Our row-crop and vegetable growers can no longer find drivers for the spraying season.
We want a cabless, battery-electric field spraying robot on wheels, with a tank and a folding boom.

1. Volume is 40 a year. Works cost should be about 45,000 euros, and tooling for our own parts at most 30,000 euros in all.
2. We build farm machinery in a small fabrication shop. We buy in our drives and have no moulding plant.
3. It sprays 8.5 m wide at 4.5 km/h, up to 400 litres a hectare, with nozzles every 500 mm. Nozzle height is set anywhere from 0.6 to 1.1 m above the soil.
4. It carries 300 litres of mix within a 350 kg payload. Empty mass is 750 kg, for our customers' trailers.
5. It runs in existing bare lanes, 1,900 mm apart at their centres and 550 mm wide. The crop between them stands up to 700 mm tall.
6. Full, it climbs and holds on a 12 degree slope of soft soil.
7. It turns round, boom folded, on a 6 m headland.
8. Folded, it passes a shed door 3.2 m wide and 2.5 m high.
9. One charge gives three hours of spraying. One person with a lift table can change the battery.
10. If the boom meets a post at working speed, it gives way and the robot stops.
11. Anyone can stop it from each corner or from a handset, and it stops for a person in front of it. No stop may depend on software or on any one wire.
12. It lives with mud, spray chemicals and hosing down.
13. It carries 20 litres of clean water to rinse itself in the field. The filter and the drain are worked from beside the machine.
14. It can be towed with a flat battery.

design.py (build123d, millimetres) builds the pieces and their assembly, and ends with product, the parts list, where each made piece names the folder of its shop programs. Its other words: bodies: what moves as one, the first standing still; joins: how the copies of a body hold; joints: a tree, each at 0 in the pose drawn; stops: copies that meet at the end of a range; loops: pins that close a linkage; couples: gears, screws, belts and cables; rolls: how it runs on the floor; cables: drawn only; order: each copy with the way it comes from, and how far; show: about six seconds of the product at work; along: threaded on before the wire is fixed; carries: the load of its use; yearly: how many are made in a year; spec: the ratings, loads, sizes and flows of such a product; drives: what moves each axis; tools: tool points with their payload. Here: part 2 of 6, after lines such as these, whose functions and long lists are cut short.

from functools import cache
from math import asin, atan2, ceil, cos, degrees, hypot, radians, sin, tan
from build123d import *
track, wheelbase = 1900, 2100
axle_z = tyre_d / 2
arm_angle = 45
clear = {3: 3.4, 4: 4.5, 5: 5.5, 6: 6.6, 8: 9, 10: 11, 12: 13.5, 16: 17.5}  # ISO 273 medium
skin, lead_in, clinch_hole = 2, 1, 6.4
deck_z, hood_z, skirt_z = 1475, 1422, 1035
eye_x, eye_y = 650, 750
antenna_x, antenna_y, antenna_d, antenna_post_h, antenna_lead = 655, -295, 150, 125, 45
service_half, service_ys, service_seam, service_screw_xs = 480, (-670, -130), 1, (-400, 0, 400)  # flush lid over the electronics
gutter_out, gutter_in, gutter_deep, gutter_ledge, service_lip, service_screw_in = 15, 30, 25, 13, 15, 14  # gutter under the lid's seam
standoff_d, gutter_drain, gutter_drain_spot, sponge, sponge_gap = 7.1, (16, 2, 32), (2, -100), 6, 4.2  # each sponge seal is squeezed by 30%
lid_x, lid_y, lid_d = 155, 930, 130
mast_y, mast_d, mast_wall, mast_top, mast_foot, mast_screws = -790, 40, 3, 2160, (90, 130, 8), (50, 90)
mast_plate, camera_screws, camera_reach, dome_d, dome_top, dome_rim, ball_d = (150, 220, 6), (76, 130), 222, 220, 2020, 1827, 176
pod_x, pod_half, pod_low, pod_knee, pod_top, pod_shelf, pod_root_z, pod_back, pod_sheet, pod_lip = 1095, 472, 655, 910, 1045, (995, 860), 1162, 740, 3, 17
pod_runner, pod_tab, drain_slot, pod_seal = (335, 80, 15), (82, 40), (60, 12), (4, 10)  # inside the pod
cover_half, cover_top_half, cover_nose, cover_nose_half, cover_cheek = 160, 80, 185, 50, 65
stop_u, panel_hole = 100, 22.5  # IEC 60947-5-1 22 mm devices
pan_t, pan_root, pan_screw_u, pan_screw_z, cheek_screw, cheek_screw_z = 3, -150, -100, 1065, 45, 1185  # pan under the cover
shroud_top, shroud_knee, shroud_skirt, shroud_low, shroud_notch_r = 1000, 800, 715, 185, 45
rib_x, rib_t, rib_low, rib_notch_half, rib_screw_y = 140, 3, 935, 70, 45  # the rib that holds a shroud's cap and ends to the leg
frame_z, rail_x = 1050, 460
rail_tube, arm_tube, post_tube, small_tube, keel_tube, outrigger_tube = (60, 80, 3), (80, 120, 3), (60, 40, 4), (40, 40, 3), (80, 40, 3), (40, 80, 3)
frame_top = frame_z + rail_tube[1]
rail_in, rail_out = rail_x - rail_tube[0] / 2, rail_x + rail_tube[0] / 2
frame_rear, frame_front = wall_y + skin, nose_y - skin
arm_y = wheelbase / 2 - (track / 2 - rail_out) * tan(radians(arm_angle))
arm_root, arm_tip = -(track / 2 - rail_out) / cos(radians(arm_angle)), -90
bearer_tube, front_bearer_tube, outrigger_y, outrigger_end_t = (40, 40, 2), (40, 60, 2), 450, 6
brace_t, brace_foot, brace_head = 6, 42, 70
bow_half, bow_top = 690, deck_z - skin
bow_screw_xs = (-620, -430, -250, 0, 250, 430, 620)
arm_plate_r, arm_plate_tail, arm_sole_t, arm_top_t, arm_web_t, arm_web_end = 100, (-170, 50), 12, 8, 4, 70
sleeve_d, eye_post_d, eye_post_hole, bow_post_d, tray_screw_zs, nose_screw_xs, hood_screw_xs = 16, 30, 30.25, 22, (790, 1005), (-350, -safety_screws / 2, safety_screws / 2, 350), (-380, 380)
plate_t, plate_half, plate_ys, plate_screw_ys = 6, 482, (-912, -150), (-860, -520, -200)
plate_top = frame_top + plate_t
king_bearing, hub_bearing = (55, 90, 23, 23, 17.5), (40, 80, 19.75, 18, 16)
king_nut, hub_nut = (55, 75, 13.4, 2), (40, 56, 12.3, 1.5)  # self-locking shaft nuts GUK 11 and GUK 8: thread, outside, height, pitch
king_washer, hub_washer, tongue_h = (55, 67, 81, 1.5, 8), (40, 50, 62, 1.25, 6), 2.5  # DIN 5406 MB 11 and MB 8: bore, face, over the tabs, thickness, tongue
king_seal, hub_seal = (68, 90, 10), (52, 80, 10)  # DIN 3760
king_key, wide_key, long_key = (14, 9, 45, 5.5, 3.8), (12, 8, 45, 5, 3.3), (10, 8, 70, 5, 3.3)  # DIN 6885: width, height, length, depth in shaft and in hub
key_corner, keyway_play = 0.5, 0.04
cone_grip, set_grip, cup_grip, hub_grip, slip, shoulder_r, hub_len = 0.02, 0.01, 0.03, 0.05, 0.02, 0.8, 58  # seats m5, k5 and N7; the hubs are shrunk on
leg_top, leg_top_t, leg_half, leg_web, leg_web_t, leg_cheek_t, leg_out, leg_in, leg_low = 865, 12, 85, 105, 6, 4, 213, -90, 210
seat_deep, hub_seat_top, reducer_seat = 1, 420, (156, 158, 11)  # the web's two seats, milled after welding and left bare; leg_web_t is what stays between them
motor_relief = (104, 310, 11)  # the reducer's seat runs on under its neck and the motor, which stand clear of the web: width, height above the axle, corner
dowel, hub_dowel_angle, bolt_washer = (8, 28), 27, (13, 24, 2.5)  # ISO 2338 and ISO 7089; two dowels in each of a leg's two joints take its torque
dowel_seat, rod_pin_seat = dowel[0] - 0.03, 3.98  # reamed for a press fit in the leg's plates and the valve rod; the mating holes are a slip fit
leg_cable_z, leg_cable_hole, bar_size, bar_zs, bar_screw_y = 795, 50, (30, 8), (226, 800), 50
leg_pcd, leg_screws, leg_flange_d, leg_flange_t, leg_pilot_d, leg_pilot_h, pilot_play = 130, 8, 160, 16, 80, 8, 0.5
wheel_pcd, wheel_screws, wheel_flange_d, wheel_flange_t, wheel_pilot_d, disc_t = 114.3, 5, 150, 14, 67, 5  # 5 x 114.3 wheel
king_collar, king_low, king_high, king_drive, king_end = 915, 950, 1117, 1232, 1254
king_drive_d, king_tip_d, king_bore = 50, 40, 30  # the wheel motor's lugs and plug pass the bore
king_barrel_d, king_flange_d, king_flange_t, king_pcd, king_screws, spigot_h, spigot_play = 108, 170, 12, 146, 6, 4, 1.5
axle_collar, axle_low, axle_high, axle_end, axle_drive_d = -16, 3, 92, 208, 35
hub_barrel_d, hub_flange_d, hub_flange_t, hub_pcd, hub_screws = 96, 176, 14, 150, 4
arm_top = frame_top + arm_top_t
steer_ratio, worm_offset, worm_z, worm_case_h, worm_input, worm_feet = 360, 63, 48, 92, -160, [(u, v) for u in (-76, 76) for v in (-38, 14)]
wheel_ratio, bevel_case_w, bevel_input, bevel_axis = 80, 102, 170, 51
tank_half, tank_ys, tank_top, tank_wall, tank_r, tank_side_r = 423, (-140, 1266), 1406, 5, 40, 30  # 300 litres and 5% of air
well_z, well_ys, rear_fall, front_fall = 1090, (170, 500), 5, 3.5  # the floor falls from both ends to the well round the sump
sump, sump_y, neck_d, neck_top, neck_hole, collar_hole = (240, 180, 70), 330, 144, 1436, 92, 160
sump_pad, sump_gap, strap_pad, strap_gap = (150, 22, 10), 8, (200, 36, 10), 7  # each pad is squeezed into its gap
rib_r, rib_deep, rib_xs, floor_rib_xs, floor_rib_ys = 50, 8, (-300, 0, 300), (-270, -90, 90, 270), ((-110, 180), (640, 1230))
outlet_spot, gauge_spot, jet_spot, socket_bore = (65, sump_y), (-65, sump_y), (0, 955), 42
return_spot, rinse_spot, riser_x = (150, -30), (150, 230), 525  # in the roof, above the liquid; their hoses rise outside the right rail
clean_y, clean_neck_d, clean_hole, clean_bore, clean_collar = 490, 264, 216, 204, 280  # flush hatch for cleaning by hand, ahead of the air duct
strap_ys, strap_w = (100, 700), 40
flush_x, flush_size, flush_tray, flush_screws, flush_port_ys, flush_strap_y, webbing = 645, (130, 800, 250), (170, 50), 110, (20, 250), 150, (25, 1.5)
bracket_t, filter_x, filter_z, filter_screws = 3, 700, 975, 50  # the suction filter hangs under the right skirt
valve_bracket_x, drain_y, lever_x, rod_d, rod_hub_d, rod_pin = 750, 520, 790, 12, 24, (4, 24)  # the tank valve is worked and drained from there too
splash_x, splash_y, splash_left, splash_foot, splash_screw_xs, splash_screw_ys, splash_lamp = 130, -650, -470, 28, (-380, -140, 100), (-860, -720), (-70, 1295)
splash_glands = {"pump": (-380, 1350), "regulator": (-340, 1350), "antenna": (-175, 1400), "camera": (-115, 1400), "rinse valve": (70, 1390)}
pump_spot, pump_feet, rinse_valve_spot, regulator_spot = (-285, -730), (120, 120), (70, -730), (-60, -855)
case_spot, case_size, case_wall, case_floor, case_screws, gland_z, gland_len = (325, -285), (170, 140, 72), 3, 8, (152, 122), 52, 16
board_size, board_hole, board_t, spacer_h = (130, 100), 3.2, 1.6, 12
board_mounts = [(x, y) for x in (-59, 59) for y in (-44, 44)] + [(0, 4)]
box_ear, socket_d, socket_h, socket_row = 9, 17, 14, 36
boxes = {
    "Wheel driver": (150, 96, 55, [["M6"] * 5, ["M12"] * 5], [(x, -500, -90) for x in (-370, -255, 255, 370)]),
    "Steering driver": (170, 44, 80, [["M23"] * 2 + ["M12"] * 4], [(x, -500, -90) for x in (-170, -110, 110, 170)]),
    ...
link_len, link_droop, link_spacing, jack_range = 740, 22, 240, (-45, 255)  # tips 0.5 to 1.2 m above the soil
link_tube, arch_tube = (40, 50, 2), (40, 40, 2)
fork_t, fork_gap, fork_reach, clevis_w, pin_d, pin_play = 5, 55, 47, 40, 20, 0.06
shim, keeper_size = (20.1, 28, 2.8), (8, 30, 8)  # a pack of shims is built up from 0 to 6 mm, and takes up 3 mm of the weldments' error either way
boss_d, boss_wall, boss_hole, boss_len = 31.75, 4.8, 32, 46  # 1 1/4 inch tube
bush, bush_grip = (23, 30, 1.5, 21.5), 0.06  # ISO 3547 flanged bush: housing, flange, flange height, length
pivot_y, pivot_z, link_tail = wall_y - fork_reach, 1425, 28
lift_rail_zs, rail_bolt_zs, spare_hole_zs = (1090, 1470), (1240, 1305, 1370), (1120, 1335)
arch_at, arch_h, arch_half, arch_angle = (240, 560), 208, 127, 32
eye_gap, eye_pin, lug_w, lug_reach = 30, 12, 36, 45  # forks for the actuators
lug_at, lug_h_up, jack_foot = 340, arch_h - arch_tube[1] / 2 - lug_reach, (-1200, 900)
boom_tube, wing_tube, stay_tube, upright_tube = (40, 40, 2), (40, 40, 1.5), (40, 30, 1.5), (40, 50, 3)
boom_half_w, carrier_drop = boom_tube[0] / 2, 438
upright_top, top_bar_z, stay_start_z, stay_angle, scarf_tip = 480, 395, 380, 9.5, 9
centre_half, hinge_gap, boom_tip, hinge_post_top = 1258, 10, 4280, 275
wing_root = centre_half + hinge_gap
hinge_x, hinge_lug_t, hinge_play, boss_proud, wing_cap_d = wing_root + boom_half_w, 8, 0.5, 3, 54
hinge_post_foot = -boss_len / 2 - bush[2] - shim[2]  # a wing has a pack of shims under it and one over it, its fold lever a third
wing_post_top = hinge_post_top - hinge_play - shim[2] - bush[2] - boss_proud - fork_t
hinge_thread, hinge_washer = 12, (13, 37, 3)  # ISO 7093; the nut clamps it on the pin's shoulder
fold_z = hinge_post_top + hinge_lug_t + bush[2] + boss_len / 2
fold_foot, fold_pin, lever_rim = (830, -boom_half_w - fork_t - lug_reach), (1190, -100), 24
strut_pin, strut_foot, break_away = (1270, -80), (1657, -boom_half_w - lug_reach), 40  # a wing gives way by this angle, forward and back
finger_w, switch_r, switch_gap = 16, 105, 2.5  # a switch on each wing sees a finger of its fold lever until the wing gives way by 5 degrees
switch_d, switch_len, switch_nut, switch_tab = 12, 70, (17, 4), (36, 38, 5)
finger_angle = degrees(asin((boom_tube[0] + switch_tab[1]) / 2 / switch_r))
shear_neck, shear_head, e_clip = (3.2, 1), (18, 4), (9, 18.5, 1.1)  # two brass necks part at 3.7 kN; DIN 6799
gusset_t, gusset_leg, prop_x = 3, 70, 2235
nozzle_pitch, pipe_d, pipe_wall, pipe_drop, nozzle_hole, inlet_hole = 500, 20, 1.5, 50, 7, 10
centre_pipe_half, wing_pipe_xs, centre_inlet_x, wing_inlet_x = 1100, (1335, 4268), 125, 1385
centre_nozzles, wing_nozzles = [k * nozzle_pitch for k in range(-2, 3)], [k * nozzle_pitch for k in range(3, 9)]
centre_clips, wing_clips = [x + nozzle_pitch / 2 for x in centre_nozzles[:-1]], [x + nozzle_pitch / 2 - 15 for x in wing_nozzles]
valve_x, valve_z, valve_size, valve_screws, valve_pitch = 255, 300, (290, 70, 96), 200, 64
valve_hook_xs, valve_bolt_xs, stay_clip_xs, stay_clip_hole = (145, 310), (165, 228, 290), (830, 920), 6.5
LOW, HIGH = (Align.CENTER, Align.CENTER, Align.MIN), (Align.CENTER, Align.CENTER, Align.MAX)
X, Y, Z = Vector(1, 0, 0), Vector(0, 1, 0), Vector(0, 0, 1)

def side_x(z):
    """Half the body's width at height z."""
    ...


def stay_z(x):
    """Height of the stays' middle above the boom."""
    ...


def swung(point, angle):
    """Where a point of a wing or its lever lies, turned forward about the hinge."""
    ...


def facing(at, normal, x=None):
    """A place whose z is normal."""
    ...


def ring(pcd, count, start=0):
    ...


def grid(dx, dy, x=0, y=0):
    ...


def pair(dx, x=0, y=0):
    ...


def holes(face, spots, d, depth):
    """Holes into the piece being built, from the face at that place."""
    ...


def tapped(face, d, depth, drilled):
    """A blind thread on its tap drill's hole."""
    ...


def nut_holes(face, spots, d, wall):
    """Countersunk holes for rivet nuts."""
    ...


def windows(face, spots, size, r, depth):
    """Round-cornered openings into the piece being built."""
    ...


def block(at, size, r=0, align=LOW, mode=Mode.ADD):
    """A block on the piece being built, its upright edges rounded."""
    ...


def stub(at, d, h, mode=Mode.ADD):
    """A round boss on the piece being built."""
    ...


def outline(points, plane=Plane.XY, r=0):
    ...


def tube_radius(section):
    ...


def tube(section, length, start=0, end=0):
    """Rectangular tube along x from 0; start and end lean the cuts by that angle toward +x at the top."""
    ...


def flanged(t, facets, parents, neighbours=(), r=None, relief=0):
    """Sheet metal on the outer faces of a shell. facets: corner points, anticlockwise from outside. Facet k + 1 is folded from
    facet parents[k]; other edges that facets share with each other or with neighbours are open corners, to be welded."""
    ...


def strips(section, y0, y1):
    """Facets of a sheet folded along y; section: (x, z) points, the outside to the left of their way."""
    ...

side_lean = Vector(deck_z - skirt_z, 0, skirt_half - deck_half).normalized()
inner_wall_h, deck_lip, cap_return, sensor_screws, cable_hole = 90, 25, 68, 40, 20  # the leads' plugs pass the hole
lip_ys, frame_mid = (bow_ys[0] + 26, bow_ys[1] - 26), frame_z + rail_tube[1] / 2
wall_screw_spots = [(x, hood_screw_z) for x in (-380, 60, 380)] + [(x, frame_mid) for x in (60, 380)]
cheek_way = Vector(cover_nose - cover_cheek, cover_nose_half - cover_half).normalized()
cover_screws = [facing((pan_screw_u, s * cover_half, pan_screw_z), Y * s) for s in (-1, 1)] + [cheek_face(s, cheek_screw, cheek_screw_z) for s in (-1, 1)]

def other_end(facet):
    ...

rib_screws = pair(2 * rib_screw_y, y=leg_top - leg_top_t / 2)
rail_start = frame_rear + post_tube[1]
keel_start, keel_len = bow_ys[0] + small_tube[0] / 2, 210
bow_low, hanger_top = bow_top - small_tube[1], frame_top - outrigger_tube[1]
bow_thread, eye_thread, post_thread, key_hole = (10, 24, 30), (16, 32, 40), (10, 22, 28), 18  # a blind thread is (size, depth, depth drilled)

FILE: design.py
def top_of(section):
    return Pos(0, 0, section[1] / 2)


def flank_of(section, side=1):
    """The face toward +y or -y; its x is the tube's, its y points down on the +y side and up on the other."""
    return facing((0, side * section[0] / 2, 0), Y * side)


def make_side_rail():
    with BuildPart() as rail:
        tube(rail_tube, frame_front - rail_start)
        nut_holes(top_of(rail_tube), [(y - rail_start, 0) for y in (*plate_screw_ys, *strap_ys)], 6, rail_tube[2])
    return rail.part


def make_cross_member(screw_xs=()):
    with BuildPart() as member:
        tube(rail_tube, 2 * rail_in)
        if screw_xs:
            nut_holes(flank_of(rail_tube, -1), [(rail_in + x, 0) for x in screw_xs], 6, rail_tube[2])
    return member.part


def make_rear_member():
    return make_cross_member([x for x, z in wall_screw_spots if z < frame_top])


def make_front_member():
    return make_cross_member(nose_screw_xs)


def make_tank_bearer(section=bearer_tube):
    with BuildPart() as bearer:
        tube(section, 2 * rail_in)
    return bearer.part


def make_front_bearer():
    return make_tank_bearer(front_bearer_tube)


def make_arm_tube():
    with BuildPart() as arm:
        tube(arm_tube, arm_tip - arm_root, start=arm_angle)
        holes(flank_of(arm_tube), [((eye_x - rail_out) / cos(radians(arm_angle)), 0)], eye_post_hole, arm_tube[0])
    return arm.part


def make_arm_web():
    """Carries a side wall of the arm on past the steering housing, between sole and top."""
    with BuildPart() as web:
        Box(arm_web_end - arm_tip, arm_web_t, arm_tube[0], align=(Align.MIN, Align.CENTER, Align.MIN))
    return web.part


def arm_plate(t):
    """Round-nosed plate at an arm's end, with the hole for the steering housing."""
    tail, half = arm_plate_tail
    with BuildSketch() as plan:
        with BuildLine():
            Polyline((0, arm_plate_r), (arm_tip, arm_plate_r), (tail, half), (tail, -half), (arm_tip, -arm_plate_r), (0, -arm_plate_r))
            CenterArc((0, 0), arm_plate_r, -90, 180)
        make_face()
        Circle(king_barrel_d / 2 + pilot_play, mode=Mode.SUBTRACT)
    extrude(plan.sketch, t)


def make_arm_sole():
    with BuildPart() as sole:
        arm_plate(arm_sole_t)
        holes(Pos(0, 0, arm_sole_t), ring(king_pcd, king_screws, 30), 10, arm_sole_t)
    return sole.part


def make_arm_top():
    with BuildPart() as top:
        arm_plate(arm_top_t)
        holes(Pos(0, 0, arm_top_t), worm_feet, 8, arm_top_t)
    return top.part


def make_lift_post():
    with BuildPart() as post:
        tube(post_tube, bow_low - frame_z)
        holes(top_of(post_tube), [(z - frame_z, 0) for z in rail_bolt_zs], sleeve_d, post_tube[1])
    return post.part


def make_post_sleeve():
    """Keeps a rail bolt from crushing the lift post."""
    with BuildPart() as sleeve:
        Cylinder(sleeve_d / 2, post_tube[1])
        Cylinder(clear[10] / 2, post_tube[1], mode=Mode.SUBTRACT)
    return sleeve.part


def make_bow_post():
    with BuildPart() as post:
        Cylinder(bow_post_d / 2, bow_low - frame_top, align=HIGH)
        tapped(Pos(), *bow_thread)
    return post.part


def make_bow(side, screws):
    with BuildPart() as bow:
        tube(small_tube, 2 * bow_half)
        nut_holes(top_of(small_tube), [(bow_half + x, 0) for x in bow_screw_xs], 6, small_tube[2])
        nut_holes(flank_of(small_tube, side), [(bow_half + x, 0) for x in screws], 6, small_tube[2])
        if side > 0:  # the front bow comes off for the tank
            holes(top_of(small_tube), pair(2 * rail_x, bow_half), clear[10], small_tube[1])
            holes(top_of(small_tube), pair(2 * rail_x, bow_half), key_hole, small_tube[2])
    return bow.part


def make_rear_bow():
    return make_bow(-1, [x for x, z in wall_screw_spots if z > frame_top])


def make_front_bow():
    return make_bow(1, hood_screw_xs)


def make_keel():
    with BuildPart() as keel:
        tube(keel_tube, keel_len)
        nut_holes(top_of(keel_tube), grid(*mast_screws[::-1], mast_y - keel_start), 6, keel_tube[2])
    return keel.part


def make_eye_post():
    """Goes through an arm, and is welded to both its walls."""
    with BuildPart() as post:
        Cylinder(eye_post_d / 2, bow_top - frame_z + 4, align=HIGH)
        tapped(Pos(), *eye_thread)
    return post.part


def make_eye_brace():
    """Leads a sling's side pull from the top of an eye post to the root of its arm."""
    post, foot, top = -(track / 2 - eye_x) / cos(radians(arm_angle)) - eye_post_d / 2, arm_root + 10, bow_top - 8
    with BuildPart() as brace:
        extrude(outline([(foot, frame_top), (foot + brace_foot, frame_top), (post, top - brace_head), (post, top)], Plane.XZ), brace_t / 2, both=True)
    return brace.part


side_angle = side_lean.get_angle(X)
outrigger_len = side_x(frame_mid) - (skin + outrigger_end_t) / side_lean.X - rail_out


def make_outrigger():
    with BuildPart() as arm:
        tube(outrigger_tube, outrigger_len, end=-side_angle)
        nut_holes(top_of(outrigger_tube), pair(flush_screws, flush_x - rail_out), 6, outrigger_tube[2])
    return arm.part


def make_outrigger_end():
    """Shuts an outrigger, and takes a flank's lower screw."""
    with BuildPart() as end:
        block(Pos(), (*outrigger_tube[:2], outrigger_end_t), tube_radius(outrigger_tube), HIGH)
        holes(Pos(), [(0, 0)], 6, outrigger_end_t)
    return end.part


def make_hanger():
    with BuildPart() as hanger:
        tube(small_tube, hanger_top - pod_low - 15)
        nut_holes(top_of(small_tube), [(hanger_top - z, 0) for z in tray_screw_zs], 8, small_tube[2])
    return hanger.part


def make_jack_cheek():
    """Carries the foot of the lift actuator from the two rear cross members; its x is the robot's y."""
    (y, z), front = jack_foot, -arm_y + 25
    edge = [(front, frame_z), (frame_rear + 6, frame_z), (frame_rear + 6, skirt_z - 12), (y + 90, z + 45), (y - 22, z + 24), (y - 22, z - 24), (y + 60, z - 24), (frame_rear + 50, frame_z - 115), (front, frame_z - 30)]
    with BuildPart() as cheek:
        extrude(outline(edge, Plane.XZ, 5), fork_t / 2, both=True)
        holes(facing((y, -fork_t / 2, z), -Y), [(0, 0)], eye_pin, fork_t)
    return cheek.part


# ================================================================ Equipment plate and tank


def box_screws(name):
    return pair(boxes[name][0] + 2 * box_ear)


def box_places(name):
    return [Pos(x, y, plate_top) * Rot(0, 0, turn) for x, y, turn in boxes[name][4]]


stand_screws, rinse_screws, case_feet = (112, 36), 84, pair(case_size[0] + 2 * box_ear, *case_spot)
splash_feet = [(x, splash_y + splash_foot - 10) for x in splash_screw_xs] + [(splash_x + splash_foot - 10, y) for y in splash_screw_ys]
plate_taps = {
    5: [tuple((place * Pos(*spot)).position)[:2] for name in boxes for place in box_places(name) for spot in box_screws(name)] + case_feet + splash_feet,
    6: grid(*pump_feet, *pump_spot) + pair(rinse_screws, *rinse_valve_spot) + grid(*stand_screws, *regulator_spot),
}
hose_hole_d, pump_tail_x, return_tail_x, rinse_tail_y = 44, 215, -18, 16


def make_equipment_plate():
    """Heat sink and floor for the drivers, computers and pump."""
    y0, y1 = plate_ys
    with BuildPart() as plate:
        block(Pos(0, (y0 + y1) / 2), (2 * plate_half, y1 - y0, plate_t), 8, HIGH)
        holes(Pos(), [(s * rail_x, y) for s in (-1, 1) for y in plate_screw_ys], clear[6], plate_t)
        holes(Pos(), [(pump_spot[0] + pump_tail_x, pump_spot[1]), (regulator_spot[0] + return_tail_x, regulator_spot[1])], hose_hole_d, plate_t)
        windows(Pos(), [rinse_valve_spot], (30, 30 + 2 * rinse_tail_y), 14, plate_t)
        windows(Pos(), [(-340, -880), (-220, -880), (-110, -680), (80, -880)], drain_slot, 5, plate_t)  # drain the pump bay
        for d, spots in plate_taps.items():
            holes(Pos(), spots, d, plate_t)
    return plate.part


splash_top, splash_rear = bow_top - gutter_deep - sponge_gap, keel_start + sponge_gap


def make_splash_wall():
    """Shuts the pump bay off from the electronics, up to the gutter; its foot lies on the dry side, in a bed of sealant."""
    x0, x1, y, z = splash_left, splash_x + 5, splash_y, plate_top
    front = [(x0, y, z), (x1, y, z), (x1, y, splash_top), (x0, y, splash_top)]
    foot = [(x0, y, z), (x0, y + splash_foot, z), (x1, y + splash_foot, z), (x1, y, z)]
    with BuildPart() as wall:
        flanged(skin, [front, foot], [0])
        holes(Pos(0, 0, z + skin), splash_feet[:len(splash_screw_xs)], clear[5], skin)
        holes(facing((0, y, 0), -Y), [splash_lamp], panel_hole, skin)
        holes(facing((0, y, 0), -Y), splash_glands.values(), cable_hole, skin)
    return wall.part


def splash_edge(out=0):
    """The side's free edge as (y, z), or a line that far outside it: up the post and the bow, along the deck, and under the gutter."""
    step, top = service_ys[0] - gutter_out - sponge_gap + out, bow_top - sponge_gap + out
    return [(splash_rear - out, plate_top), (splash_rear - out, top), (step, top), (step, splash_top + out), (splash_y, splash_top + out)]


def make_splash_side():
    x, z = splash_x, plate_top
    side = [(x, y, h) for y, h in splash_edge()] + [(x, splash_y, z)]
    foot = [(x, splash_rear, z), (x, splash_y, z), (x + splash_foot, splash_y, z), (x + splash_foot, splash_rear, z)]
    with BuildPart() as wall:
        flanged(skin, [side, foot], [0])
        holes(Pos(0, 0, z + skin), splash_feet[len(splash_screw_xs):], clear[5], skin)
    return wall.part


def make_wall_seal():
    """Pushed over the free edges of the splash wall and its side."""
    grip, width = 8, 8
    with BuildPart() as seal:
        extrude(outline(splash_edge(sponge) + splash_edge(-grip)[::-1], Plane.YZ.offset(splash_x + skin / 2)), width / 2, both=True)
        block(Pos((splash_left + splash_x + 5) / 2, splash_y + skin / 2, splash_top - grip), (splash_x + 5 - splash_left, width, grip + sponge))
        block(Pos(splash_x, splash_rear, plate_top), (2 * width, 4 * sponge, 3 * skin), mode=Mode.SUBTRACT)
        add([make_splash_wall(), make_splash_side()], mode=Mode.SUBTRACT)
    return seal.part


def make_wall_post():
    """Carries the splash wall's side on to the rear wall."""
    return make_plain(bearer_tube, bow_low - frame_top)


fall_y = arm_y + rail_tube[0] / 2


def floor_face(x, y):
    """Under the tank's floor, looking down."""
    root, z, angle = (fall_y, frame_top, front_fall) if y > fall_y else (well_ys[0], well_z, -rear_fall * (y < well_ys[0]))
    return Pos(x, y, z + (y - root) * tan(radians(angle))) * Rot(180 + angle, 0, 0)


def make_rib(length, wall):
    """What a rib takes out of the tank's outside, or out of its room; it lies along y."""
    with BuildPart() as rib:
        with BuildSketch(Plane.YZ):
            SlotOverall(length + 2 * wall, 2 * (rib_r + wall))
            split(bisect_by=Plane.XZ)
        revolve(axis=Axis.Y)
    return rib.part


def tank_body(wall=0):
    """The tank's outside, or with a wall its room: a floor that falls to the sump, three necks above, ribs along it that stop short, so that it drains."""
    y0, y1 = tank_ys
    floor = [(y0, floor_face(0, y0).position.Z), *[(y, well_z) for y in well_ys], (well_ys[1] + frame_top - well_z, frame_top), (fall_y, frame_top), (y1, floor_face(0, y1).position.Z)]
    with BuildPart() as body:
        with BuildSketch(Plane.YZ) as flank:
            add(outline([*floor, (y1, tank_top), (y0, tank_top)], r=tank_r))
            if wall:
                offset(amount=-wall)
        extrude(flank.sketch, tank_half - wall, both=True)
        fillet([edge for face in body.faces().filter_by(Plane.YZ) for edge in face.edges()], tank_side_r - wall)
        block(Pos(0, sump_y, well_z + wall), (sump[0] - 2 * wall, sump[1] - 2 * wall, sump[2]), 30 - wall, HIGH)
        fillet(body.edges().group_by(Axis.Z)[0], 14 - wall)
        fillet(body.faces().filter_by(Plane.XY).sort_by(Axis.Z)[1].inner_wires()[0].edges(), 12 + wall)
        for spot in pair(2 * lid_x, y=lid_y):
            stub(Pos(*spot, tank_top - wall), neck_d - 2 * wall, neck_top - tank_top)
        stub(Pos(0, clean_y, tank_top - wall), clean_neck_d - 2 * wall, neck_top - tank_top)
        fillet(body.edges().group_by(Axis.Z)[-1], 12 - wall)
        fillet([e for w in body.faces().filter_by(Plane.XY).sort_by(Axis.Z)[-4].inner_wires() for e in w.edges()], 10 + wall)
        for x in rib_xs:
            for start, end in [(y0 - 2 * rib_r, y1 + 2 * rib_r)] if x else [(y0 - 2 * rib_r, clean_y - clean_collar / 2), (clean_y + clean_collar / 2, y1 + 2 * rib_r)]:
                add(Pos(x, (start + end) / 2, tank_top + rib_r - rib_deep) * make_rib(end - start, wall), mode=Mode.SUBTRACT)
        for start, end in floor_rib_ys:
            add([floor_face(x, (start + end) / 2) * Pos(0, 0, rib_r - rib_deep) * Rot(0, 180, 0) * make_rib(end - start, wall) for x in floor_rib_xs], mode=Mode.SUBTRACT)
    return body.part


outlet_port, gauge_port = [facing((*spot, well_z - sump[2]), -Z) for spot in (outlet_spot, gauge_spot)]
tank_ports = [outlet_port, gauge_port, floor_face(*jet_spot), Pos(*return_spot, tank_top), Pos(*rinse_spot, tank_top)]


def make_tank():
    with BuildPart() as tank:
        add(tank_body())
        add(tank_body(tank_wall), mode=Mode.SUBTRACT)
        holes(Pos(0, 0, neck_top), pair(2 * lid_x, y=lid_y), neck_hole, tank_wall)
        holes(Pos(0, 0, neck_top), [(0, clean_y)], clean_hole, tank_wall)
        for port in tank_ports:
            holes(port, [(0, 0)], socket_bore, tank_wall)
    return tank.part


strap_pads = [facing((x, 0, tank_top + strap_gap), -Z) for x in (-150, 150)] + [facing((s * (tank_half + strap_gap), 0, (frame_top + tank_top) / 2), X * -s, Z) for s in (-1, 1)]


def make_tank_strap():
    """Stands off the tank all round, and grips it through sponge pads, which take up the moulding's scatter."""
    x, top, foot, cut = tank_half + strap_gap + skin, tank_top + strap_gap + skin, frame_top + skin, 18
    half = [(x - cut, top), (x, top - cut), (x, foot), (rail_out - 8, foot)]
    with BuildPart() as strap:
        flanged(skin, strips([(-a, b) for a, b in half[::-1]] + half, -strap_w / 2, strap_w / 2), range(6))
        holes(Pos(0, 0, foot), pair(2 * rail_x), clear[6], skin)
    return strap.part


def make_flush_tray():
    """Bridges the right outriggers, and bears the flush tank's whole floor; its top is z = 0."""
    (w, h), end, gap = flush_tray, outrigger_y + outrigger_tube[0] / 2, outrigger_y - outrigger_tube[0] / 2 - 4
    top, = strips([(-w / 2, 0), (w / 2, 0)], -end, end)
    left, _, right = strips([(-w / 2, -h), (-w / 2, 0), (w / 2, 0), (w / 2, -h)], -gap, gap)
    with BuildPart() as tray:
        flanged(skin, [top, left, right], [0, 0])
        holes(Pos(), grid(flush_screws, 2 * outrigger_y), clear[6], skin)
        holes(Pos(), [(0, y) for y in flush_port_ys], hose_hole_d, skin)
        windows(Pos(), grid(flush_size[0] + 5, 2 * flush_strap_y), (5, webbing[0] + 5), 2, skin)
    return tray.part


tank_socket_h, port_thread_len, small_thread_len, back_nut, aim_h, ball_h = 16, 14, 12, (41, 8), 11, 55  # what must point one way has a back nut, and 3 mm of thread to spare
rod_z = well_z - sump[2] - tank_socket_h - ball_h
rod_bush_face, drain_face = [facing((valve_bracket_x + bracket_t / 2, y, rod_z), X) for y in (sump_y, drain_y)]


def make_valve_bracket():
    """Straddles the right front outrigger, and carries the tank valve's rod and the drain coupling; its x is the robot's y."""
    y0, y1, low, top = outrigger_y - outrigger_tube[0] / 2, outrigger_y + outrigger_tube[0] / 2, rod_z - 30, frame_mid + 10
    edge = [(sump_y - 24, low), (drain_y + 32, low), (drain_y + 32, rod_z + 28), (y1 + 20, top), (y1, top), (y1, frame_z), (y0, frame_z), (y0, top), (y0 - 20, top), (sump_y - 24, rod_z + 20)]
    with BuildPart() as bracket:
        add(make_upright_plate(edge, bracket_t, [(sump_y, rod_z)], cable_hole, 3))
        holes(facing((drain_y, -bracket_t / 2, rod_z), -Y), [(0, 0)], 34, bracket_t)
    return bracket.part


def make_filter_bracket():
    """Laps the right rear outrigger; its origin is at the height of the filter's ports."""
    half, top = filter_screws / 2 + 16, frame_z + 28 - filter_z
    return make_upright_plate([(-half, -18), (half, -18), (half, top), (-half, top)], bracket_t, pair(filter_screws), clear[8], 4)


# ================================================================ Steering and legs

relief_w, relief_deep, waist, thread_over = 3, 1.5, 0.5, 3.5


def spindle(bearing, nut, collar_d, collar, low, high, drive_d, drive_end):
    """Outer profile shared by kingpin and axle: thread, flange seat, collar, two bearing seats, thread, keyed drive end."""
    r, seat = bearing[0] / 2, collar - hub_len
    first, last = seat - nut[2] - thread_over, high + nut[2] + thread_over
    shrunk, tight, snug, c, root = r + hub_grip / 2, r + cone_grip / 2, r + set_grip / 2, lead_in, r - relief_deep
    return [(r - 1.5, first), (r, first + 1.5), (r, seat - 1), (root, seat - 1), (root, seat - 1 + relief_w), (shrunk, seat - 1 + relief_w), (shrunk, collar), (collar_d / 2, collar), (collar_d / 2, low - 2), (collar_d / 2 - 0.7, low),
            (tight, low), (tight, low + bearing[3] + 2), (r - waist, low + bearing[3] + 5), (r - waist, high - bearing[3] - 6), (snug, high - bearing[3] - 3), (snug, high - 1 - relief_w), (root, high - 1 - relief_w), (root, high - 1),
            (r, high - 1), (r, last - 1), (r - 1, last), *[(drive_d / 2 - slip / 2, last)] * (drive_d / 2 < r - 1.1), (drive_d / 2 - slip / 2, drive_end - c), (drive_d / 2 - slip / 2 - c, drive_end)]


king_tip_r = king_tip_d / 2 - slip / 2
king_outer = spindle(king_bearing, king_nut, king_seal[0], king_collar, king_low, king_high, king_drive_d, king_drive) + [(king_tip_r, king_drive), (king_tip_r, king_end - lead_in), (king_tip_r - lead_in, king_end)]
axle_outer = spindle(hub_bearing, hub_nut, hub_seal[0], axle_collar, axle_low, axle_high, axle_drive_d, axle_end)
king_inner = [(king_bore / 2 + lead_in, king_outer[0][1]), (king_bore / 2, king_outer[0][1] + lead_in), (king_bore / 2, king_end - lead_in), (king_bore / 2 + lead_in, king_end)]
# Key seats: the middle of each along the shaft, the shaft's radius there, and the key
king_keys = [(king_collar - hub_len / 2 - 2, king_bearing[0] / 2, king_key), (arm_top + worm_z, king_drive_d / 2, king_key)]
axle_keys = [(axle_collar - hub_len / 2 - 2, hub_bearing[0] / 2, wide_key), (leg_web + leg_web_t + bevel_axis, axle_drive_d / 2, long_key)]


def tongue_slot(washer, nut, high):
    """Way for a tab washer's tongue along the preload nut's thread, in the form of a key seat."""
    run, w = nut[2] + thread_over + 2, washer[4] + 1
    return high + run / 2, washer[0] / 2, (w, 0, run + w, tongue_h + 0.2, 0)


king_slot, axle_slot = tongue_slot(king_washer, king_nut, king_high), tongue_slot(hub_washer, hub_nut, axle_high)


def key_place(z, r, key):
    """On a key seat's floor, x along the shaft."""
    return facing((r - key[3], 0, z), X, Z)


def keyway(at, bore_d, length, key):
    """A hub's keyway, toward +x."""
    block(at * Pos((bore_d / 2 + key[4]) / 2, 0), (bore_d / 2 + key[4], key[0] + keyway_play, length), mode=Mode.SUBTRACT)


def make_spindle(profile, shoulders, keys, slot):
    with BuildPart() as shaft:
        revolve(outline(profile, Plane.XZ), Axis.Z)
        for z in shoulders:
            fillet(shaft.edges().filter_by(GeomType.CIRCLE).filter_by_position(Axis.Z, z - 0.1, z + 0.1).sort_by(SortBy.RADIUS)[0], shoulder_r)
        for z, r, key in (*keys, slot):
            with BuildPart(mode=Mode.PRIVATE) as seat:
                with BuildSketch():
                    SlotOverall(key[2], key[0])
                extrude(amount=key[3] + 1)
                fillet(seat.edges().group_by(Axis.Z)[0], key_corner)
            add(key_place(z, r, key) * seat.part, mode=Mode.SUBTRACT)
    return shaft.part


def make_kingpin():
    return make_spindle(king_outer + king_inner[::-1], (king_collar, king_low, king_high + king_nut[2] + thread_over, king_drive), king_keys, king_slot)


def make_axle():
    return make_spindle([*axle_outer, (0, axle_end), (0, axle_outer[0][1])], (axle_collar, axle_low, axle_high + hub_nut[2] + thread_over), axle_keys, axle_slot)


def flange_profile(bore_d, disc_d, disc_t, hub_d, below):
    """Outer and inner profile of a keyed flange; the disc's seat is z = 0, and the pilot reaches below it."""
    r, top, c = hub_d / 2, hub_len - below, lead_in
    back = [(disc_d / 2 - c, disc_t), (r, disc_t), (r, top - c), (r - c, top)] if top > disc_t else [(disc_d / 2 - c, top)]
    return [(r - c, -below), (r, c - below), (r, 0), (disc_d / 2 - c, 0), (disc_d / 2, c), (disc_d / 2, disc_t - c), *back], [(bore_d / 2 + c, -below), (bore_d / 2, c - below), (bore_d / 2, top - c), (bore_d / 2 + c, top)]


leg_flange_profile = flange_profile(king_bearing[0], leg_flange_d, leg_flange_t, leg_pilot_d, leg_pilot_h)
wheel_hub_profile = flange_profile(hub_bearing[0], wheel_flange_d, wheel_flange_t, wheel_pilot_d, hub_len - wheel_flange_t)


def make_flange(profile, bore_d, key, spots, t):
    outer, inner = profile
    with BuildPart() as flange:
        revolve(outline(outer + inner[::-1], Plane.XZ), Axis.Z)
        keyway(Pos(0, 0, outer[0][1]), bore_d, hub_len, key)
        holes(Pos(0, 0, t), spots, 12, t)
    return flange.part


leg_dowels, hub_dowels = ring(leg_pcd, 2), ring(hub_pcd, 2, hub_dowel_angle)


def make_leg_flange():
    """Two of its four dowel holes serve each hand of arm."""
    with BuildPart() as flange:
        add(make_flange(leg_flange_profile, king_bearing[0], king_key, ring(leg_pcd, leg_screws, 22.5), leg_flange_t))
        holes(Pos(0, 0, leg_flange_t), ring(leg_pcd, 4, arm_angle), dowel[0], leg_flange_t)
    return flange.part


def make_wheel_hub():
    return make_flange(wheel_hub_profile, hub_bearing[0], wide_key, ring(wheel_pcd, wheel_screws, 36), wheel_flange_t)


def housing_profile(bearing, seal, low, high, end, barrel_d, flange_d, flange):
    """Outer and inner profile of a housing for two taper rollers, back to back, and a lip seal."""
    start, r, seat, c = low - seal[2] - 5, barrel_d / 2, bearing[1] / 2 - cup_grip / 2, lead_in
    outer = [(r - c, start), (r, start + c), (r, flange[0]), (flange_d / 2 - c, flange[0]), (flange_d / 2, flange[0] + c), (flange_d / 2, flange[1] - c), (flange_d / 2 - c, flange[1]), (r, flange[1]), (r, end - c), (r - c, end)]
    inner = [(seat + c, start), (seat, start + 2 * c), (seat, low + bearing[2]), (seat - 5, low + bearing[2]), (seat - 5, high - bearing[2]), (seat, high - bearing[2]), (seat, end - c), (seat + c, end)]
    return outer, inner


king_flange = (skirt_z - king_flange_t, skirt_z)
hub_flange = (leg_web - hub_flange_t, leg_web)
steering_profile = housing_profile(king_bearing, king_seal, king_low, king_high, arm_top + spigot_h, king_barrel_d, king_flange_d, king_flange)
hub_profile = housing_profile(hub_bearing, hub_seal, axle_low, axle_high, leg_web + leg_web_t + spigot_h, hub_barrel_d, hub_flange_d, hub_flange)


def make_steering_housing():
    outer, inner = steering_profile
    with BuildPart() as housing:
        revolve(outline(outer + inner[::-1], Plane.XZ), Axis.Z)
        holes(Pos(0, 0, king_flange[1]), ring(king_pcd, king_screws, 30), clear[10], king_flange_t)
    return housing.part


def make_hub_housing():
    outer, inner = hub_profile
    with BuildPart() as housing:
        revolve(outline(outer + inner[::-1], Plane.XZ), Axis.Z)
        holes(Pos(0, 0, hub_flange[1]), ring(hub_pcd, hub_screws, 45), 12, hub_flange_t)
        holes(Pos(0, 0, hub_flange[1]), hub_dowels, dowel[0], hub_flange_t)
    return housing.part


def make_arm_pan():
    """Closes a corner cover from below, and takes its four screws."""
    h, z, inward = cover_half - skin, skirt_z, Vector(cheek_way.Y, -cheek_way.X) * skin
    knee = Vector(cover_cheek, cover_half) + inward
    knee += cheek_way * ((h - knee.Y) / cheek_way.Y)
    tip = knee + cheek_way * ((cover_nose - skin - 2 - knee.X) / cheek_way.X)
    a, b = [Vector(cover_cheek, cover_half) + inward + cheek_way * (cheek_screw + d) for d in (-22, 22)]
    base = [(pan_root, -h, z), (pan_root, h, z), (knee.X, knee.Y, z), (tip.X, tip.Y, z), (tip.X, -tip.Y, z), (knee.X, -knee.Y, z)]
    side = [(pan_root, h, z), (pan_root, h, pan_screw_z + 18), (20, h, pan_screw_z + 18), (20, h, z)]
    tab = [(a.X, a.Y, z), (a.X, a.Y, cheek_screw_z + 16), (b.X, b.Y, cheek_screw_z + 16), (b.X, b.Y, z)]
    with BuildPart() as pan:
        flanged(pan_t, [base, side, tab, other_end(side), other_end(tab)], [0, 0, 0, 0])
        holes(Pos(0, 0, z + pan_t), [(0, 0)], king_barrel_d + 1, pan_t)
        holes(Pos(0, 0, z + pan_t), ring(king_pcd, king_screws, 30), clear[10], pan_t)
        for screw in cover_screws:
            holes(screw, [(0, 0)], clinch_hole, skin + pan_t)
    return pan.part


leg_neck, web_plate_t = leg_top - leg_top_t, leg_web_t + 2 * seat_deep
web_face, web_low, rib_thread = facing((leg_web + leg_web_t + seat_deep, 0, 0), X), leg_low + 5, (6, 15, 19)
web_clamps, top_clamps = grid(140, 220, y=580), grid(140, 120)  # holes that hold the leg on the mill


def make_web_plate():
    with BuildPart() as plate:
        block(web_face * Pos(0, (web_low + leg_neck) / 2), (2 * leg_half, leg_neck - web_low, web_plate_t), align=HIGH)
        holes(web_face, [(0, axle_z)], hub_barrel_d + pilot_play, web_plate_t)
        holes(web_face * Pos(0, axle_z), ring(hub_pcd, hub_screws, 45), clear[12], web_plate_t)
        holes(web_face, [(0, leg_cable_z)], leg_cable_hole, web_plate_t)
        holes(web_face, web_clamps, clear[8], web_plate_t)
    return plate.part


def make_leg_web():
    """The hub housing bears on its inner seat, the reducer on its outer one."""
    with BuildPart() as web:
        add(make_web_plate())
        block(facing((leg_web, 0, (leg_low + hub_seat_top) / 2), -X), (2 * leg_half, hub_seat_top - leg_low, seat_deep), mode=Mode.SUBTRACT)
        windows(web_face, [(0, axle_z)], reducer_seat[:2], reducer_seat[2], seat_deep)
        windows(web_face, [(0, axle_z + motor_relief[1] / 2)], motor_relief[:2], motor_relief[2], seat_deep)
        holes(web_face * Pos(0, axle_z), hub_dowels, dowel_seat, web_plate_t)
    return web.part


def make_leg_cheek():
    back = leg_web + 2  # clear of the cutter that faces the hub's seat
    edge = [(back, leg_low), (leg_out, leg_low), (leg_out, leg_neck), (leg_in, leg_neck), (leg_in, leg_neck - 30), (leg_web - 40, shroud_skirt + 10), (back, shroud_skirt - 30)]
    with BuildPart() as cheek:
        extrude(outline(edge, Plane.XZ), leg_cheek_t / 2, both=True)
    return cheek.part


def make_leg_top():
    with BuildPart() as top:
        block(Pos((leg_in + leg_out) / 2, 0), (leg_out - leg_in, 2 * (leg_half + leg_cheek_t + 9), leg_top_t), 5, HIGH)
        windows(Pos(), [(leg_out, 0)], (2 * (leg_out - rib_x), 2 * rib_notch_half), 8, leg_top_t)
        holes(Pos(), [(0, 0)], leg_pilot_d + pilot_play, leg_top_t)
        holes(Pos(), ring(leg_pcd, leg_screws, 22.5), clear[12], leg_top_t)
        holes(Pos(), leg_dowels, dowel_seat, leg_top_t)
        holes(Pos(), top_clamps, clear[8], leg_top_t)
        for y, z in rib_screws:
            tapped(facing((rib_x, y, z - leg_top), X), *rib_thread)
    return top.part


def make_shroud_bar():
    with BuildPart() as bar:
        Box(2 * leg_half, *bar_size, align=HIGH)
        holes(Pos(), pair(2 * bar_screw_y), 6, bar_size[1])
    return bar.part


# ================================================================ Mast and antenna posts

mast_start = deck_z + mast_foot[2]
camera_plate_z, camera_z = mast_top - mast_plate[1] / 2, mast_top - 100


def make_mast_foot():
    with BuildPart() as foot:
        block(Pos(), mast_foot, 12)
        holes(Pos(0, 0, mast_foot[2]), grid(*mast_screws), clear[6], mast_foot[2])
    return foot.part


def make_mast_tube():
    with BuildPart() as mast:
        Cylinder(mast_d / 2, mast_top - mast_start, align=LOW)
        Cylinder(mast_d / 2 - mast_wall, mast_top - mast_start, align=LOW, mode=Mode.SUBTRACT)
    return mast.part


def make_camera_plate():
    with BuildPart() as plate:
        block(Pos(), mast_plate, 8)
        holes(Pos(0, camera_z - camera_plate_z, mast_plate[2]), grid(*camera_screws), 6, mast_plate[2])
    return plate.part


antenna_thread, antenna_stud = (15.875, 2.309), 20  # 5/8-11 UNC survey thread
antenna_post_profile = [(23, 0), (24, 1), (24, 6), (23, 7), (11, 7), (11, antenna_post_h), (6.4, antenna_post_h), (6.4, antenna_post_h + 4), (antenna_thread[0] / 2, antenna_post_h + 4),
                        (antenna_thread[0] / 2, antenna_post_h + antenna_stud - 1.5), (antenna_thread[0] / 2 - 1.5, antenna_post_h + antenna_stud)]


def make_antenna_post():
    with BuildPart() as post:
        revolve(outline([(0, 0), *antenna_post_profile, (0, antenna_post_h + antenna_stud)], Plane.XZ), Axis.Z)
        tapped(Rot(180, 0, 0), *post_thread)
    return post.part


# ================================================================ Lift

fork_half = fork_gap / 2 + fork_t


def fork(y0, y1):
    """A folded U on z = 0, its cheeks across x, rising past the pin."""
    top = fork_reach + clevis_w / 2
    flanged(fork_t, strips([(fork_half, top), (fork_half, 0), (-fork_half, 0), (-fork_half, top)], y0, y1), [0, 1])

def make_lift_rail():
    """Channel on the rear wall; its y is the height."""
    with BuildPart() as rail:
        fork(*lift_rail_zs)
        holes(facing((fork_half, 0, fork_reach), X), [(z, 0) for z in (pivot_z, pivot_z - link_spacing, *spare_hole_zs)], pin_d, 2 * fork_half)
        holes(Pos(0, 0, fork_t), [(0, z) for z in rail_bolt_zs], clear[10], fork_t)
    return rail.part


def make_clevis():
    with BuildPart() as clevis:
        fork(-clevis_w / 2, clevis_w / 2)
        fillet(clevis.edges().filter_by(Axis.X).group_by(Axis.Z)[-1], clevis_w / 2 - 4)
        holes(facing((fork_half, 0, fork_reach), X), [(0, 0)], pin_d, 2 * fork_half)
    return clevis.part


def make_link():
    with BuildPart() as link:
        tube(link_tube, link_len + 2 * link_tail)
        holes(flank_of(link_tube), [(link_tail, 0), (link_tail + link_len, 0)], boss_hole, link_tube[0])
    return link.part


def make_boss():
    with BuildPart() as boss:
        Cylinder(boss_d / 2, boss_len)
        Cylinder(bush[0] / 2, boss_len, mode=Mode.SUBTRACT)
    return boss.part


pin_head, pin_flat, pin_thread, pin_stud, pin_end_play = (30, 8), 12, 16, 24, 0.2
pin_r, pin_grip = pin_d / 2 - pin_play / 2, 2 * fork_half + pin_end_play
lever_top = fold_z + boss_len / 2 + bush[2]
hinge_grip = lever_top + shim[2] + hinge_play - hinge_post_foot + hinge_lug_t


def pin_profile(grip, thread_d):
    r, h, stud, relief = pin_head[0] / 2, pin_head[1], thread_d / 2, thread_d / 2 - relief_deep
    return [(r - 1, h), (r, h - 1), (r, 0), (pin_r - 0.3, 0), (pin_r - 0.3, -2), (pin_r, -2), (pin_r, 0.5 - grip), (pin_r - 0.5, -grip), (relief, -grip), (relief, -grip - 4),
            (stud, -grip - 4), (stud, 1.5 - grip - pin_stud), (stud - 1.5, -grip - pin_stud)]


def make_pivot_pin(grip=pin_grip, thread_d=pin_thread):
    """Shoulder pin; its nut seats on the shoulder and leaves the fork free, and the flat of its head lies against a keeper."""
    with BuildPart() as pin:
        revolve(outline([(0, pin_head[1]), *pin_profile(grip, thread_d), (0, -grip - pin_stud)], Plane.XZ), Axis.Z)
        block(Pos(pin_flat + pin_head[0] / 2, 0), (pin_head[0], pin_head[0], pin_head[1]), mode=Mode.SUBTRACT)
    return pin.part


def make_hinge_pin():
    return make_pivot_pin(hinge_grip, hinge_thread)


def make_pin_keeper():
    """Keeps a pin from turning, under the spanner and in use"""
    with BuildPart() as keeper:
        block(Pos(), keeper_size)
    return keeper.part


arch_foot_x = rail_x - link_tube[0] / 2
arch_leg_len = (arch_foot_x - arch_half) / cos(radians(arch_angle))
spine_len = arch_at[1] - arch_at[0] - arch_tube[0]


def make_arch_leg():
    with BuildPart() as leg:
        tube(arch_tube, arch_leg_len, start=-arch_angle / 2, end=-arch_angle)
    return leg.part


def make_arch_crown():
    with BuildPart() as crown:
        tube(arch_tube, 2 * arch_half, start=-arch_angle / 2, end=arch_angle / 2)
    return crown.part


def make_spine():
    with BuildPart() as spine:
        tube(arch_tube, spine_len)
    return spine.part


eye_half, lug_offsets = eye_gap / 2 + fork_t, [s * (eye_gap + fork_t) / 2 for s in (-1, 1)]


def make_eye_lug():
    """One cheek of the fork round an actuator's eye; its foot lies toward +x from the pin."""
    with BuildPart() as lug:
        with BuildSketch() as plan:
            Circle(lug_w / 2)
            Rectangle(lug_reach, lug_w, align=(Align.MIN, Align.CENTER))
            Circle(eye_pin / 2, mode=Mode.SUBTRACT)
        extrude(plan.sketch, fork_t / 2, both=True)
    return lug.part


# ================================================================ Carrier and wings

upright_in, upright_out, post_in = rail_x - upright_tube[1] / 2, rail_x + upright_tube[1] / 2, centre_half - boom_tube[1]
wing_post_out, stay_slope = wing_root + boom_tube[1], tan(radians(stay_angle))
scarf_x = wing_post_out + (stay_z(wing_post_out) - boom_half_w) / stay_slope  # where the stay's middle meets the boom's top
wing_stay_len = (scarf_x - wing_post_out) / cos(radians(stay_angle)) + (stay_tube[1] / 2 - scarf_tip) / stay_slope
inner_stay_len, clip_pilot = (post_in - upright_out) / cos(radians(stay_angle)), 3.8


def make_boom(section, x0, x1, clips, bosses=()):
    with BuildPart() as boom:
        tube(section, x1 - x0)
        holes(Rot(180, 0, 0) * top_of(section), [(x - x0, 0) for x in clips], clip_pilot, section[2])
        if bosses:
            holes(top_of(section), [(x - x0, 0) for x in bosses], boss_hole, section[1])
    return boom.part


def make_centre_boom():
    return make_boom(boom_tube, -post_in, post_in, centre_clips)


def make_wing_boom():
    return make_boom(wing_tube, wing_root, boom_tip, wing_clips, [hinge_x])


def make_plain(section, length, start=0, end=0):
    with BuildPart() as piece:
        tube(section, length, start, end)
    return piece.part


def make_upright():
    return make_plain(upright_tube, upright_top - boom_half_w)


def make_top_bar():
    with BuildPart() as bar:
        tube(boom_tube, 2 * upright_in)
        nut_holes(top_of(boom_tube), [(upright_in + x, 0) for x in valve_bolt_xs], 6, boom_tube[2])
    return bar.part


def make_hinge_post():
    return make_plain(boom_tube, hinge_post_top - hinge_post_foot)


def make_wing_post():
    return make_plain(boom_tube, wing_post_top - boom_half_w)


stay_half = stay_tube[1] / 2 / cos(radians(stay_angle))
strut_post_foot, strut_post_top, prop_len = stay_z(strut_foot[0]) + stay_half, fold_z + eye_half + 8, stay_z(prop_x) - stay_half - boom_half_w


def make_strut_post():
    """Stands on a wing's stay, and carries the fork for the gas strut."""
    return make_plain(boom_tube, strut_post_top - strut_post_foot, start=-stay_angle)


def make_stay_spacer():
    return make_plain(stay_tube, prop_len, end=-stay_angle)


stay_clips = [top_of(stay_tube) * Pos((x - upright_out) / cos(radians(stay_angle)), 0) for x in stay_clip_xs]


def make_inner_stay():
    with BuildPart() as stay:
        tube(stay_tube, inner_stay_len, -stay_angle, -stay_angle)
        for clip in stay_clips:
            holes(clip, [(0, 0)], stay_clip_hole, stay_tube[2])
    return stay.part


def make_wing_stay():
    """Mitred to the wing post, and scarfed where it lands on the boom."""
    with BuildPart() as stay:
        tube(stay_tube, wing_stay_len, start=-stay_angle)
        split(bisect_by=Plane((wing_stay_len, 0, stay_tube[1] / 2 - scarf_tip), z_dir=(-stay_slope, 0, 1)), keep=Keep.TOP)
    return stay.part


def make_upright_plate(edge, t, spots=(), d=0, r=0):
    """A flat plate in the xz plane."""
    with BuildPart() as plate:
        extrude(outline(edge, Plane.XZ, r), t / 2, both=True)
        if spots:
            holes(facing((0, -t / 2, 0), -Y), spots, d, t)
    return plate.part


def make_gusset():
    g = gusset_leg
    return make_upright_plate([(8, 0), (g, 0), (g, 8), (8, g), (0, g), (0, 8)], gusset_t, [(26, 26)], 14)


def make_wing_gusset():
    x, top = wing_root + 12, lambda at: stay_z(at) + 4
    edge = [(x, 4), (1385, 4), (1385, boom_half_w + 6), (1335, 115), (1335, 140), (1428, top(1428) - 24), (1428, top(1428)), (x, top(x))]
    return make_upright_plate(edge, gusset_t, [(1335, 55), (1355, 195)], 10, 3)


def make_post_gusset():
    x, toe, top = centre_half - 12, post_in - 35, lambda at: stay_z(at) + 4
    edge = [(x, 4), (x, top(x)), (toe, top(toe)), (toe, top(toe) - 24), (post_in, 200), (post_in, 160), (toe + 10, boom_half_w + 6), (toe + 10, 4)]
    return make_upright_plate(edge, gusset_t, r=3)


def make_strut_gusset():
    x, z, w = strut_foot[0], stay_z(strut_foot[0]), 35
    rise = w * stay_slope
    return make_upright_plate([(x - w, z + rise - 10), (x + w, z - rise - 10), (x + w, z - rise + 18), (x + 14, z + 55), (x - 14, z + 55), (x - w, z + rise + 18)], gusset_t, r=3)


def make_hinge_lug():
    """Shuts one end of the hinge post, and reaches out to the pin; the wing swings between two, either way."""
    with BuildPart() as lug:
        with BuildSketch() as plan:
            Circle(boom_half_w)
            Rectangle(hinge_x - post_in, 2 * boom_half_w, align=(Align.MAX, Align.CENTER))
            fillet(plan.vertices().group_by(Axis.X)[0], tube_radius(boom_tube))
            Circle(pin_d / 2, mode=Mode.SUBTRACT)
        extrude(plan.sketch, hinge_lug_t)
    return lug.part


def make_wing_cap():
    """Shuts the wing post, and holds the upper boss."""
    with BuildPart() as cap:
        stub(Pos(), wing_cap_d, fork_t)
        stub(Pos(), boss_hole, fork_t, Mode.SUBTRACT)
    return cap.part


def make_fold_plate():
    x, z = fold_foot[0], stay_z(fold_foot[0])
    return make_upright_plate([(x - 35, fold_z - 30), (x + 35, fold_z - 30), (x + 35, z + 8), (x - 35, z + 19)], fork_t, r=4)


def make_fold_lever():
    """One of two plates on a boss that turns on the hinge pin; they fork round the eyes of fold actuator and gas strut. Its z is forward."""
    with BuildPart() as lever:
        with BuildSketch(Plane.XZ) as plan:
            add(outline([(hinge_x, 0), fold_pin, strut_pin]))
            offset(amount=lever_rim)
            with Locations(Pos(hinge_x, 0) * Rot(0, 0, finger_angle)):
                RectangleRounded(switch_r + switch_d, finger_w, 3, align=(Align.MIN, Align.CENTER))
        extrude(plan.sketch, fork_t / 2, both=True)
        holes(facing((0, -fork_t / 2, 0), -Y), [(hinge_x, 0)], boss_hole, fork_t)
        holes(facing((0, -fork_t / 2, 0), -Y), [fold_pin, strut_pin], eye_pin, fork_t)
    return lever.part


switch_spot = swung((hinge_x + switch_r, 0), finger_angle)
switch_face, tab_top = Pos(switch_spot + Z * (fold_z - eye_half - switch_gap)), Pos(switch_spot + Z * (stay_z(switch_spot.X) + switch_tab[2] / 2))


def make_switch_tab():
    """On the forward flank of a wing's stay"""
    with BuildPart() as tab:
        block(Pos(), switch_tab, 3, HIGH)
        holes(Pos(), [(0, 0)], switch_d + 0.5, switch_tab[2])
    return tab.part


shear_necks = [-eye_half + s * (eye_gap / 2 - 0.25) for s in (1, -1)]  # in the gaps between eye and fork
shear_clip, shear_len, shear_r = -2 * eye_half - 0.3, 2 * eye_half + 5, eye_pin / 2 - 0.03
shear_grooves = [(shear_neck[0] / 2, z + shear_neck[1] / 2, z - shear_neck[1] / 2) for z in shear_necks] + [(e_clip[0] / 2, shear_clip, shear_clip - e_clip[2] - 0.1)]
shear_profile = [(shear_head[0] / 2, shear_head[1]), (shear_head[0] / 2, 0), (shear_r, 0), (shear_r, lead_in - shear_len), (shear_r - lead_in, -shear_len)]


def make_shear_pin():
    """Lets a wing swing free once its strut has bottomed"""
    with BuildPart() as pin:
        revolve(outline([(0, shear_head[1]), *shear_profile, (0, -shear_len)], Plane.XZ), Axis.Z)
        for r, top, low in shear_grooves:
            revolve(outline([(r, top), (eye_pin, top), (eye_pin, low), (r, low)], Plane.XZ), Axis.Z, mode=Mode.SUBTRACT)
    return pin.part


def make_valve_plate():
    """Hangs over the top bar; drawn along y, its x toward the robot's rear."""
    back, top, half = -boom_half_w - gusset_t, top_bar_z + boom_half_w + gusset_t, valve_screws / 2 + 25
    with BuildPart() as plate:
        hanging, = strips([(back, valve_z - 20), (back, top)], -half, half)
        lying, = strips([(back, top), (boom_half_w + gusset_t, top)], *[x - valve_x for x in valve_hook_xs])
        flanged(gusset_t, [hanging, lying], [0], r=4)
        holes(facing((back, 0, valve_z), -X), pair(valve_screws), clear[6], gusset_t)
        holes(Pos(0, 0, top), [(0, x - valve_x) for x in valve_bolt_xs], clear[6], gusset_t)
    return plate.part


def make_pipe(x0, x1, nozzles, inlet, inlet_way):
    with BuildPart() as pipe:
        with BuildSketch(Plane.YZ.offset(x0)):
            Circle(pipe_d / 2)
            Circle(pipe_d / 2 - pipe_wall, mode=Mode.SUBTRACT)
        extrude(amount=x1 - x0)
        holes(facing((0, 0, -pipe_d / 2), -Z), [(x, 0) for x in nozzles], nozzle_hole, pipe_d / 2)
        holes(facing(X * inlet + inlet_way * pipe_d / 2, inlet_way), [(0, 0)], inlet_hole, pipe_d / 2)
    return pipe.part


def make_centre_pipe():
    return make_pipe(-centre_pipe_half, centre_pipe_half, centre_nozzles, centre_inlet_x, Y)


def make_wing_pipe():
    return make_pipe(*wing_pipe_xs, wing_nozzles, wing_inlet_x, -Z)


def make_switching_board():
    """Fuses the 24 V supply, and switches contactors and valves behind the safety relay"""
    with BuildPart() as board:
        block(Pos(), (*board_size, board_t))
        holes(Pos(0, 0, board_t), board_mounts, board_hole, board_t)
    return board.part


# ================================================================ Standard parts

socket_heads = {3: (5.5, 2.5), 4: (7, 3), 5: (8.5, 4), 6: (10, 5), 8: (13, 6), 10: (16, 8), 12: (18, 10)}
button_heads = {4: (7.6, 2.2, 2.5), 5: (9.5, 2.75, 3), 6: (10.5, 3.3, 4)}
hexagons = {5: (8, 3.5, 4.7, 6.2), 6: (10, 4, 5.2, 7), 10: (16, 6.4, 8.4, 11.4), 12: (18, 7.5, 10.8, 14.4), 16: (24, 10, 14.8, 19.6)}  # across flats, head, nut, lock nut
pan_heads = {4.8: (9.1, 4)}


def hexagon(z, across, h, mode=Mode.ADD):
    with BuildSketch(Plane.XY.offset(z)) as flats:
        RegularPolygon(across / 2, 6, major_radius=False)
    extrude(flats.sketch, h, mode=mode)


def make_turned(profile):
    with BuildPart() as piece:
        revolve(outline(profile, Plane.XZ), Axis.Z)
    return piece.part


def make_screw(standard, d, length):
    with BuildPart() as screw:
        revolve(outline([(0, 0), (d / 2, 0), (d / 2, 0.5 - length), (d / 2 - 0.5, -length), (0, -length)], Plane.XZ), Axis.Z)
        if standard == "ISO4762":
            stub(Pos(), socket_heads[d][0], d)
            hexagon(0.45 * d, socket_heads[d][1], d, Mode.SUBTRACT)
        elif standard == "ISO4017":
            hexagon(0, *hexagons[d][:2])
        else:
            across, h, key = button_heads[d] if standard == "ISO7380" else (*pan_heads[d], 2.5)
            with BuildSketch(Plane.XZ) as dome:
                with BuildLine():
                    Polyline((0.22 * across, h), (0, h), (0, 0), (across / 2, 0), (across / 2, 0.15 * h))
                    SagittaArc((across / 2, 0.15 * h), (0.22 * across, h), -0.12 * h)
                make_face()
            revolve(dome.sketch, Axis.Z)
            hexagon(0.4 * h, key, h, Mode.SUBTRACT)
    return screw.part
